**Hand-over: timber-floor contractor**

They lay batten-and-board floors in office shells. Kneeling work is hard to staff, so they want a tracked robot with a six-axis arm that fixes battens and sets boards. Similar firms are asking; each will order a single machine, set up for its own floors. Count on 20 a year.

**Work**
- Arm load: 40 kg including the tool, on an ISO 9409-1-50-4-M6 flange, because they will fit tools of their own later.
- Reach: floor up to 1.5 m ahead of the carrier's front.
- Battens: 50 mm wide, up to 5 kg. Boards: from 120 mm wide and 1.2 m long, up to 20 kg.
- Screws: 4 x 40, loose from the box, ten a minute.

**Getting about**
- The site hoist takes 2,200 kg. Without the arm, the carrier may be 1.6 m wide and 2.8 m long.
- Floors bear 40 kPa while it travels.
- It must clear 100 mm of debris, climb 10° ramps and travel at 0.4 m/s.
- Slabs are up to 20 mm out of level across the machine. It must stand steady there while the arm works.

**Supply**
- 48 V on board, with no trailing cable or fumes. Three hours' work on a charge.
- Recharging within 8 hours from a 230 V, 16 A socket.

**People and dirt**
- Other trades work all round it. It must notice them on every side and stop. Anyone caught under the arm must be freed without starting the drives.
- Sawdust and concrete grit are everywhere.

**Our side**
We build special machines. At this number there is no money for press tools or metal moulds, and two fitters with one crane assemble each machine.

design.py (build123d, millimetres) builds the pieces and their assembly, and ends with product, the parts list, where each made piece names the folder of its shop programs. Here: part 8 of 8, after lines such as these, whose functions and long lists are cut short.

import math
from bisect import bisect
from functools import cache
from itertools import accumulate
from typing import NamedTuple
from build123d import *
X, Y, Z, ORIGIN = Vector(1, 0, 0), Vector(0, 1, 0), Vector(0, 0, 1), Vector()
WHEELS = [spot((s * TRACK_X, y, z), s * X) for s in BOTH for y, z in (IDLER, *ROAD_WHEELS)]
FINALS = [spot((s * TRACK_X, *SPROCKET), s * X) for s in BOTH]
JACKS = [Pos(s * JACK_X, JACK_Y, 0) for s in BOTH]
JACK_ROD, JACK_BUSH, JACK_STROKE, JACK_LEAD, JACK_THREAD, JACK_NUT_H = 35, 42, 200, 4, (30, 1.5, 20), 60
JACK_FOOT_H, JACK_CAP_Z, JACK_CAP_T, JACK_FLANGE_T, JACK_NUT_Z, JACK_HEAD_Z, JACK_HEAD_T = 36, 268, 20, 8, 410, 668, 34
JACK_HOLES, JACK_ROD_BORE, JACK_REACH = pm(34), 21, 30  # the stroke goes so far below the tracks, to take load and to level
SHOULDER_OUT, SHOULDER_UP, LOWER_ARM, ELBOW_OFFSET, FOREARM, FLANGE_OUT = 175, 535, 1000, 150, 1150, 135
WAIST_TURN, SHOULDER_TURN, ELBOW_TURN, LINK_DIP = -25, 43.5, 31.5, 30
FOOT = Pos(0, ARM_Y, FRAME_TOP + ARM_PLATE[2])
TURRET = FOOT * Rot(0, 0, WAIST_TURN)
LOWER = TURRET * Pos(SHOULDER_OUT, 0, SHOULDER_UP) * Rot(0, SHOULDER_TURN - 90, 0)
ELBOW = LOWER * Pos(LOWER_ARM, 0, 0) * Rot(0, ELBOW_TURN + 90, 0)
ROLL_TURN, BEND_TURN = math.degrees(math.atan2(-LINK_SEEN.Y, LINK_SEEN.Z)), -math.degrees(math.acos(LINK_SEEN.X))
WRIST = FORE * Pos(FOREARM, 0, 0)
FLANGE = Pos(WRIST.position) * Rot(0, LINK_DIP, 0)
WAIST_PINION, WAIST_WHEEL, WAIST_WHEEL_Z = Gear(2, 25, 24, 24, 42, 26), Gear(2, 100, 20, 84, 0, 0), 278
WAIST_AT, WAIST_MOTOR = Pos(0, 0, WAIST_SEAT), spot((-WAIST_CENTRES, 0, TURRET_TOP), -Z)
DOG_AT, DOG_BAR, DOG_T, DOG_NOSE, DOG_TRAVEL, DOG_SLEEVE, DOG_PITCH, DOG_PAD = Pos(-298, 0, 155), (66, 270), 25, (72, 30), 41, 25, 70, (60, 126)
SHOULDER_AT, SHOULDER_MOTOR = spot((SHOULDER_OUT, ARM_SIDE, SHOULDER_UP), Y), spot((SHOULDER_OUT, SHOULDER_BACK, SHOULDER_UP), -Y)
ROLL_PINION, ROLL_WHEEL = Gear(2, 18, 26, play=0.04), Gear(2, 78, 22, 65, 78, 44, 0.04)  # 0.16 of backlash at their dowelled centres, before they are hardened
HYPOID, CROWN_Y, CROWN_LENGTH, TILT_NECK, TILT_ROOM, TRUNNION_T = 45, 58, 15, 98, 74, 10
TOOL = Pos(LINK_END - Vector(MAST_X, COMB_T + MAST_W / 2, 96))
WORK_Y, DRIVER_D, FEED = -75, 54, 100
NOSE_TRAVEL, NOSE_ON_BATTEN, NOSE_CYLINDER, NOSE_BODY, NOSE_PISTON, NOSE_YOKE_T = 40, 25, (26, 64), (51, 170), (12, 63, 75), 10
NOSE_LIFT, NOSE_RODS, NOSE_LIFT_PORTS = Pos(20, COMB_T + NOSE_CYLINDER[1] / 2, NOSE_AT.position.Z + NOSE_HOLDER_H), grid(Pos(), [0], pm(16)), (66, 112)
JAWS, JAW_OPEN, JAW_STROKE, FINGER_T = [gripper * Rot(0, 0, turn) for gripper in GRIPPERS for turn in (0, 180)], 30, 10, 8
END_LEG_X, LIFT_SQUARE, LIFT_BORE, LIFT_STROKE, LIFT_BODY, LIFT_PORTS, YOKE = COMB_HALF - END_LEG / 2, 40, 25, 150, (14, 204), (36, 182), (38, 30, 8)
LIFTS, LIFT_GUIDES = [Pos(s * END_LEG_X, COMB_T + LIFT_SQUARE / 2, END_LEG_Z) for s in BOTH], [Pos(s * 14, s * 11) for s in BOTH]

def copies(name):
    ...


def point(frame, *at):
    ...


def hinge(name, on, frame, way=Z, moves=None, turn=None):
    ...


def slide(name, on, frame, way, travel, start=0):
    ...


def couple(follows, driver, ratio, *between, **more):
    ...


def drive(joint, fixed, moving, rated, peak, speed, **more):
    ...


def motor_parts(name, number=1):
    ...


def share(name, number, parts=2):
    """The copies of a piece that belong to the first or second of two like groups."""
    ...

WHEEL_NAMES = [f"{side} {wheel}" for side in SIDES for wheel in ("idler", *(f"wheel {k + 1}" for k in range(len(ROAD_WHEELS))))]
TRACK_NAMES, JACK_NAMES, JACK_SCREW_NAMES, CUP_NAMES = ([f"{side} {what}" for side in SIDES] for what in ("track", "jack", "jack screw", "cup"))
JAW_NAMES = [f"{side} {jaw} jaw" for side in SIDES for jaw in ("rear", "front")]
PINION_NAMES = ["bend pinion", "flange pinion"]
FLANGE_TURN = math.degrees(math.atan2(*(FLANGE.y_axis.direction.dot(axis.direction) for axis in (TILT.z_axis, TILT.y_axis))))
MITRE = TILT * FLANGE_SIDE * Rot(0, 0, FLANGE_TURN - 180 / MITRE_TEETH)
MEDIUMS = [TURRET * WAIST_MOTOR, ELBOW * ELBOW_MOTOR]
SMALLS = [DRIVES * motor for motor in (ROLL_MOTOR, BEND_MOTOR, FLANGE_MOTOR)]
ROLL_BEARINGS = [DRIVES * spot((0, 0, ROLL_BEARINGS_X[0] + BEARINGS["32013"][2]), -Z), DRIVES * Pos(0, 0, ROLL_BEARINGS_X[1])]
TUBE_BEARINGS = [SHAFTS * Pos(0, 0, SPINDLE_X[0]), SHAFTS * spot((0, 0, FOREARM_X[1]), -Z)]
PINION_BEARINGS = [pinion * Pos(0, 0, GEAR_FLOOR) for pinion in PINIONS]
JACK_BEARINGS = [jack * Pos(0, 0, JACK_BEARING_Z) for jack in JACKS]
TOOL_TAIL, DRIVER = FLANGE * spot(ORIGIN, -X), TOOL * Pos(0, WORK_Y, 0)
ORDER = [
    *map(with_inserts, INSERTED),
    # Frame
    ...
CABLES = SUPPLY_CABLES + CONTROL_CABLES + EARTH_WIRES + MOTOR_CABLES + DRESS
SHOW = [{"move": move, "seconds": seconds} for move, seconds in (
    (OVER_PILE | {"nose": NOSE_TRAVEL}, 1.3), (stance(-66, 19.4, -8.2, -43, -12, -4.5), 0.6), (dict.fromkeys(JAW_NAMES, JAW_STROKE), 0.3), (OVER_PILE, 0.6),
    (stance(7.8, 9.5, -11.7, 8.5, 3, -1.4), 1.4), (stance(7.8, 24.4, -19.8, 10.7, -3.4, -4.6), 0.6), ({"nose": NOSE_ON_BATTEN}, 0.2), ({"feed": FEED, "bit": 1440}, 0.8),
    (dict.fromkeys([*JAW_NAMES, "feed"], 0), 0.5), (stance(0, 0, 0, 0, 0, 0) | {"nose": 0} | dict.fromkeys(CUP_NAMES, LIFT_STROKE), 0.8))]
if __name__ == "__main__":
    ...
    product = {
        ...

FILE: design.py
        # The controller also keeps the arm off chassis, cabinet and floor
        "joints": [
            hinge("waist", "chassis", TURRET * WAIST_AT, Z, "turret", WAIST_TURN), hinge("shoulder", "turret", LOWER, Y, "lower arm", SHOULDER_TURN),
            hinge("elbow", "lower arm", ELBOW, Y, "elbow housing", ELBOW_TURN), hinge("roll", "elbow housing", ROLL_BEARINGS[1], Z, "forearm", ROLL_TURN),
            hinge("bend", "forearm", WRIST, Y, "tilt housing", BEND_TURN), hinge("flange", "tilt housing", FLANGE, X, "tool", FLANGE_TURN),
            hinge("waist input", "turret", TURRET * WAIST_AT), hinge("waist rotor", "turret", MEDIUMS[0], -Z), hinge("shoulder rotor", "turret", TURRET * SHOULDER_MOTOR, -Z),
            hinge("elbow rotor", "elbow housing", MEDIUMS[1], -Z), hinge("roll pinion", "elbow housing", SMALLS[0]), hinge("roll rotor", "elbow housing", SMALLS[0]),
            hinge("bend rotor", "elbow housing", SMALLS[1]), hinge("tube shaft", "forearm", TUBE_BEARINGS[0]), hinge("core shaft", "forearm", TUBE_BEARINGS[0]),
            *(hinge(name, "forearm", place) for name, place in zip(PINION_NAMES, PINION_BEARINGS)), hinge("mitre shaft", "tilt housing", MITRE),
            slide("feed", "tool", DRIVER, -Z, FEED), hinge("bit", "feed", DRIVER, -Z),
            slide("nose", "tool", TOOL * NOSE_LIFT * Pos(0, 0, NOSE_BODY[0]), Z, NOSE_TRAVEL),
            slide("waist dog", "chassis", FOOT * DOG_AT, Y, 2 * DOG_TRAVEL, -DOG_TRAVEL),
            *(slide(name, "tool", TOOL * jaw, -Y, JAW_STROKE) for name, jaw in zip(JAW_NAMES, JAWS)),
            *(slide(name, "tool", TOOL * lift * Pos(0, 0, LIFT_BODY[0]), -Z, LIFT_STROKE) for name, lift in zip(CUP_NAMES, LIFTS)),
            *(hinge(name, "chassis", Pos(place.position), X) for name, place in zip(TRACK_NAMES + WHEEL_NAMES, FINALS + WHEELS)),
            *(slide(name, "chassis", jack * Pos(0, 0, JACK_CAP_Z), Z, JACK_STROKE, -JACK_REACH) for name, jack in zip(JACK_NAMES, JACKS)),
            *(hinge(name, "chassis", place) for name, place in zip(JACK_SCREW_NAMES, JACK_BEARINGS))],
        "followers": [{"joint": "waist dog", "between": ["Waist dog-1", "Waist pin-1"], "pushed": True}],
        "couples": [
            couple("waist input", "waist", 35, "Waist reducer input-1", "Waist reducer hub-1", unit=True),
            couple("waist rotor", "waist input", -WAIST_WHEEL.teeth / WAIST_PINION.teeth, "Waist pinion-1", "Waist wheel-1"),
            couple("shoulder rotor", "shoulder", 162, "Shoulder reducer input-1", "Shoulder reducer hub-1", unit=True),
            couple("elbow rotor", "elbow", -145, "Elbow reducer input-1", "Elbow reducer hub-1", unit=True),
            couple("roll pinion", "roll", -ROLL_WHEEL.teeth / ROLL_PINION.teeth, "Roll pinion-1", "Roll wheel-1"),
            couple("roll rotor", "roll pinion", 20, "Roll gearbox sun-1", "Roll gearbox carrier-1", unit=True),
            couple("bend pinion", "bend", HYPOID, "Hypoid pinion-1", "Crown wheel-1", unit=True),
            couple("tube shaft", "bend pinion", -1, "Tube gear-1", "Wrist gear-1"),
            couple("bend rotor", "tube shaft", None, "Motor pulley-1", "Tube pulley-1", belt="Toothed belt-1"),
            couple("mitre shaft", "flange", 1, "Mitre gear-1", "Mitre gear-2"),
            couple("flange pinion", "mitre shaft", HYPOID, "Hypoid pinion-2", "Crown wheel-2", unit=True),
            couple("core shaft", "flange pinion", -1, "Wrist gear-3", "Wrist gear-2"),
            *(couple(f"{jack} screw", jack, -360 / JACK_LEAD, f"Jack lead screw-{n}", f"Jack nut-{n}", unit=True) for n, jack in enumerate(JACK_NAMES, 1)),
            *(couple(WHEEL_NAMES[copies("Road wheel").index(wheel)], track, None, wheel, f"Sprocket-{n}", belt=f"Rubber track-{n}")
              for n, track in enumerate(TRACK_NAMES, 1) for wheel in share("Road wheel", n))],
        # Rated torque is motor torque x ratio x 0.74 to 0.9, and no more than the reducer bears; the peaks are for speeding up
        "drives": [
            drive("waist", *motor_parts("Main")[:2], 1500, 4200, 175, brake=True), drive("shoulder", *motor_parts("Shoulder")[:2], 3000, 7000, 175, brake=True),
            drive("elbow", *motor_parts("Main", 2)[:2], 1200, 3000, 175, brake=True), drive("roll", *motor_parts("Wrist")[:2], 180, 300, 250, brake=True),
            drive("bend", *motor_parts("Wrist", 2)[:2], 160, 300, 250, brake=True, **{"with": "roll"}),
            drive("flange", *motor_parts("Wrist", 3)[:2], 80, 160, 360, brake=True, **{"with": "roll"}),  # the controller also turns this motor 45 turns a turn of the bend
            *(drive(track, f"Track gearmotor-{n}", f"Track gearmotor output-{n}", 650, 1500, 190, brake=True) for n, track in enumerate(TRACK_NAMES, 1)),
            *(drive(jack, f"Jack gearmotor-{n}", f"Jack gearmotor output-{n}", 12000, 15000, 8)  # worm and screw lock themselves
              for n, jack in enumerate(JACK_NAMES, 1)),
            drive("feed", "Feed cylinder-1", "Feed piston-1", 100, 120, 200), drive("bit", "Screwdriver-1", "Screwdriver spindle-1", 3, 4, 6000),
            drive("nose", "Nose cylinder-1", "Nose piston-1", 45, 50, 200),
            *(drive(cup, f"Cup cylinder-{n}", f"Cup piston-{n}", 220, 245, 200) for n, cup in enumerate(CUP_NAMES, 1)),
            *(drive(jaw, f"Gripper-{k // 2 + 1}", f"Gripper jaw-{k + 1}", 160, 160, 50) for k, jaw in enumerate(JAW_NAMES))],  # one piston moves both jaws of a gripper
        "tools": [{"on": "Flange shaft-1", "at": point(FLANGE, FLANGE_OUT, 0, 0), "payload_kg": 40}],  # the tool counts toward it

        # Rails
        #   48 V, 360 A peak, since the arm (340 A) and the tracks (300 A) never run together: two batteries side by side, main fuse, lockable isolator and two
        #     contactors; 95 mm2 leads (18 mm) to the inverter and on to the power fuse box; from there 2 x 16 mm2 (18 mm) to each track driver (80 A),
        #     10 mm to the jack driver (40 A), 7 mm to the compressor and its pressure switch (20 A)
        #   48 V between isolator and contactors: a short 16 mm2 link to the control fuse box, for the charger (63 A) and the converter (15 A)
        #   230 V, 16 A: rear socket, mains breaker, charger, by 10 mm cables; it charges with the key off and the contactors open
        #   3 x 400 V, 23 A peak: inverter, 14 mm cable to the rectifier
        #   560 V DC, 28 A peak: rectifier, 8 mm links from drive to drive, 6 mm cable to the brake resistor
        #   24 V, 15 of 20 A: converter, woken by the key switch; through the control fuse box to the stop board, which feeds computer, contactor coils, fans,
        #     radio stop and the three scanners (10 A), to the stop relay and on along the links for the drives' logic and brakes (10 A), and to the travel controller (5 A)
        #   24 V, 4 A, that a stop doesn't cut: from the stop relay's supply terminals by a 6 mm cable to the terminal strip, and down the trunk to the brake board
        #   Earth: 5 mm wires from a stud each on hull, deck, rear panel, cabinet, its three covers over live parts and the connector plate; a core in each motor cable
        # Motors, brakes and encoders
        #   Six arm motors with brake and resolver: a servo drive each, by hybrid cables to the terminal strip; a 26 mm trunk takes 18 phases, 6 brake cores, 24 V, 0 V and earth
        #     to the foot's power socket, a screened 14 mm one 18 resolver pairs to its signal socket; 13 mm (shoulder), 10 mm (waist, elbow) or 7 mm (wrist)
        #     hybrid cables go up the waist tube; the brake board lifts a brake by hand
        #   The turn counter keeps the resolvers' turns without power, 10 mm to the terminal strip and 6 mm to the computer. The waist is mastered against its dog,
        #     the other axes with a level on the buffer's pad, the elbow housing's valve pad, a wrist cover, the flange's face and the comb
        #   Track motors: a track driver each, 4 x 16 mm2 with a brake pair (22 mm) and an 8 mm encoder cable
        #   Jack motors and the screwdriver, with encoders: the jack driver's three axes, 8 mm hybrid cables. Screw feeder: travel controller, 6 mm cable
        # Sensors, stop buttons and fans
        #   Camera: computer, 8 mm cable. Lidar and status light: travel controller, 6 and 5 mm. Inclinometer: CAN bus of the drivers, 5 mm
        #   Valves: travel controller, 10 mm cable up the arm; ejectors and their vacuum switches by 4 mm cables from the valve block
        #   Stop board: key switch, charger's interlock, the two rear stop buttons, radio stop, rear scanner and both front scanners in series, by 5 to 7 mm cables;
        #     each front stop button is looped into both channels of the scanner below it, by a 5 mm cable to that scanner's plug. Each of the board's two channels drops
        #     one contactor and the stop relay, which cuts: safe torque off of the six arm drives, the track drivers and the jack driver (5 mm chains), the 24 V
        #     of the arm's brakes, that of the travel controller's outputs to valves and feeder (6 mm), and the dump valve (5 mm)
        #   Two cabinet fans: stop board, 5 mm cables
        # Air, 6 bar, 35 of 55 Nl/min at twelve screws a minute: compressor, tank, regulator, dump valve, and on to screw feeder and valve block; a valve each for
        #   the two grippers, the feed, the nose, the two ejectors, and both cup cylinders together; check valves keep grip and vacuum when the air is dumped
        "cables": CABLES,
        "order": ORDER,
        "show": SHOW,
        "spec": {"grams": 1630000, "volts": 48, "run_hours": 3},
    }
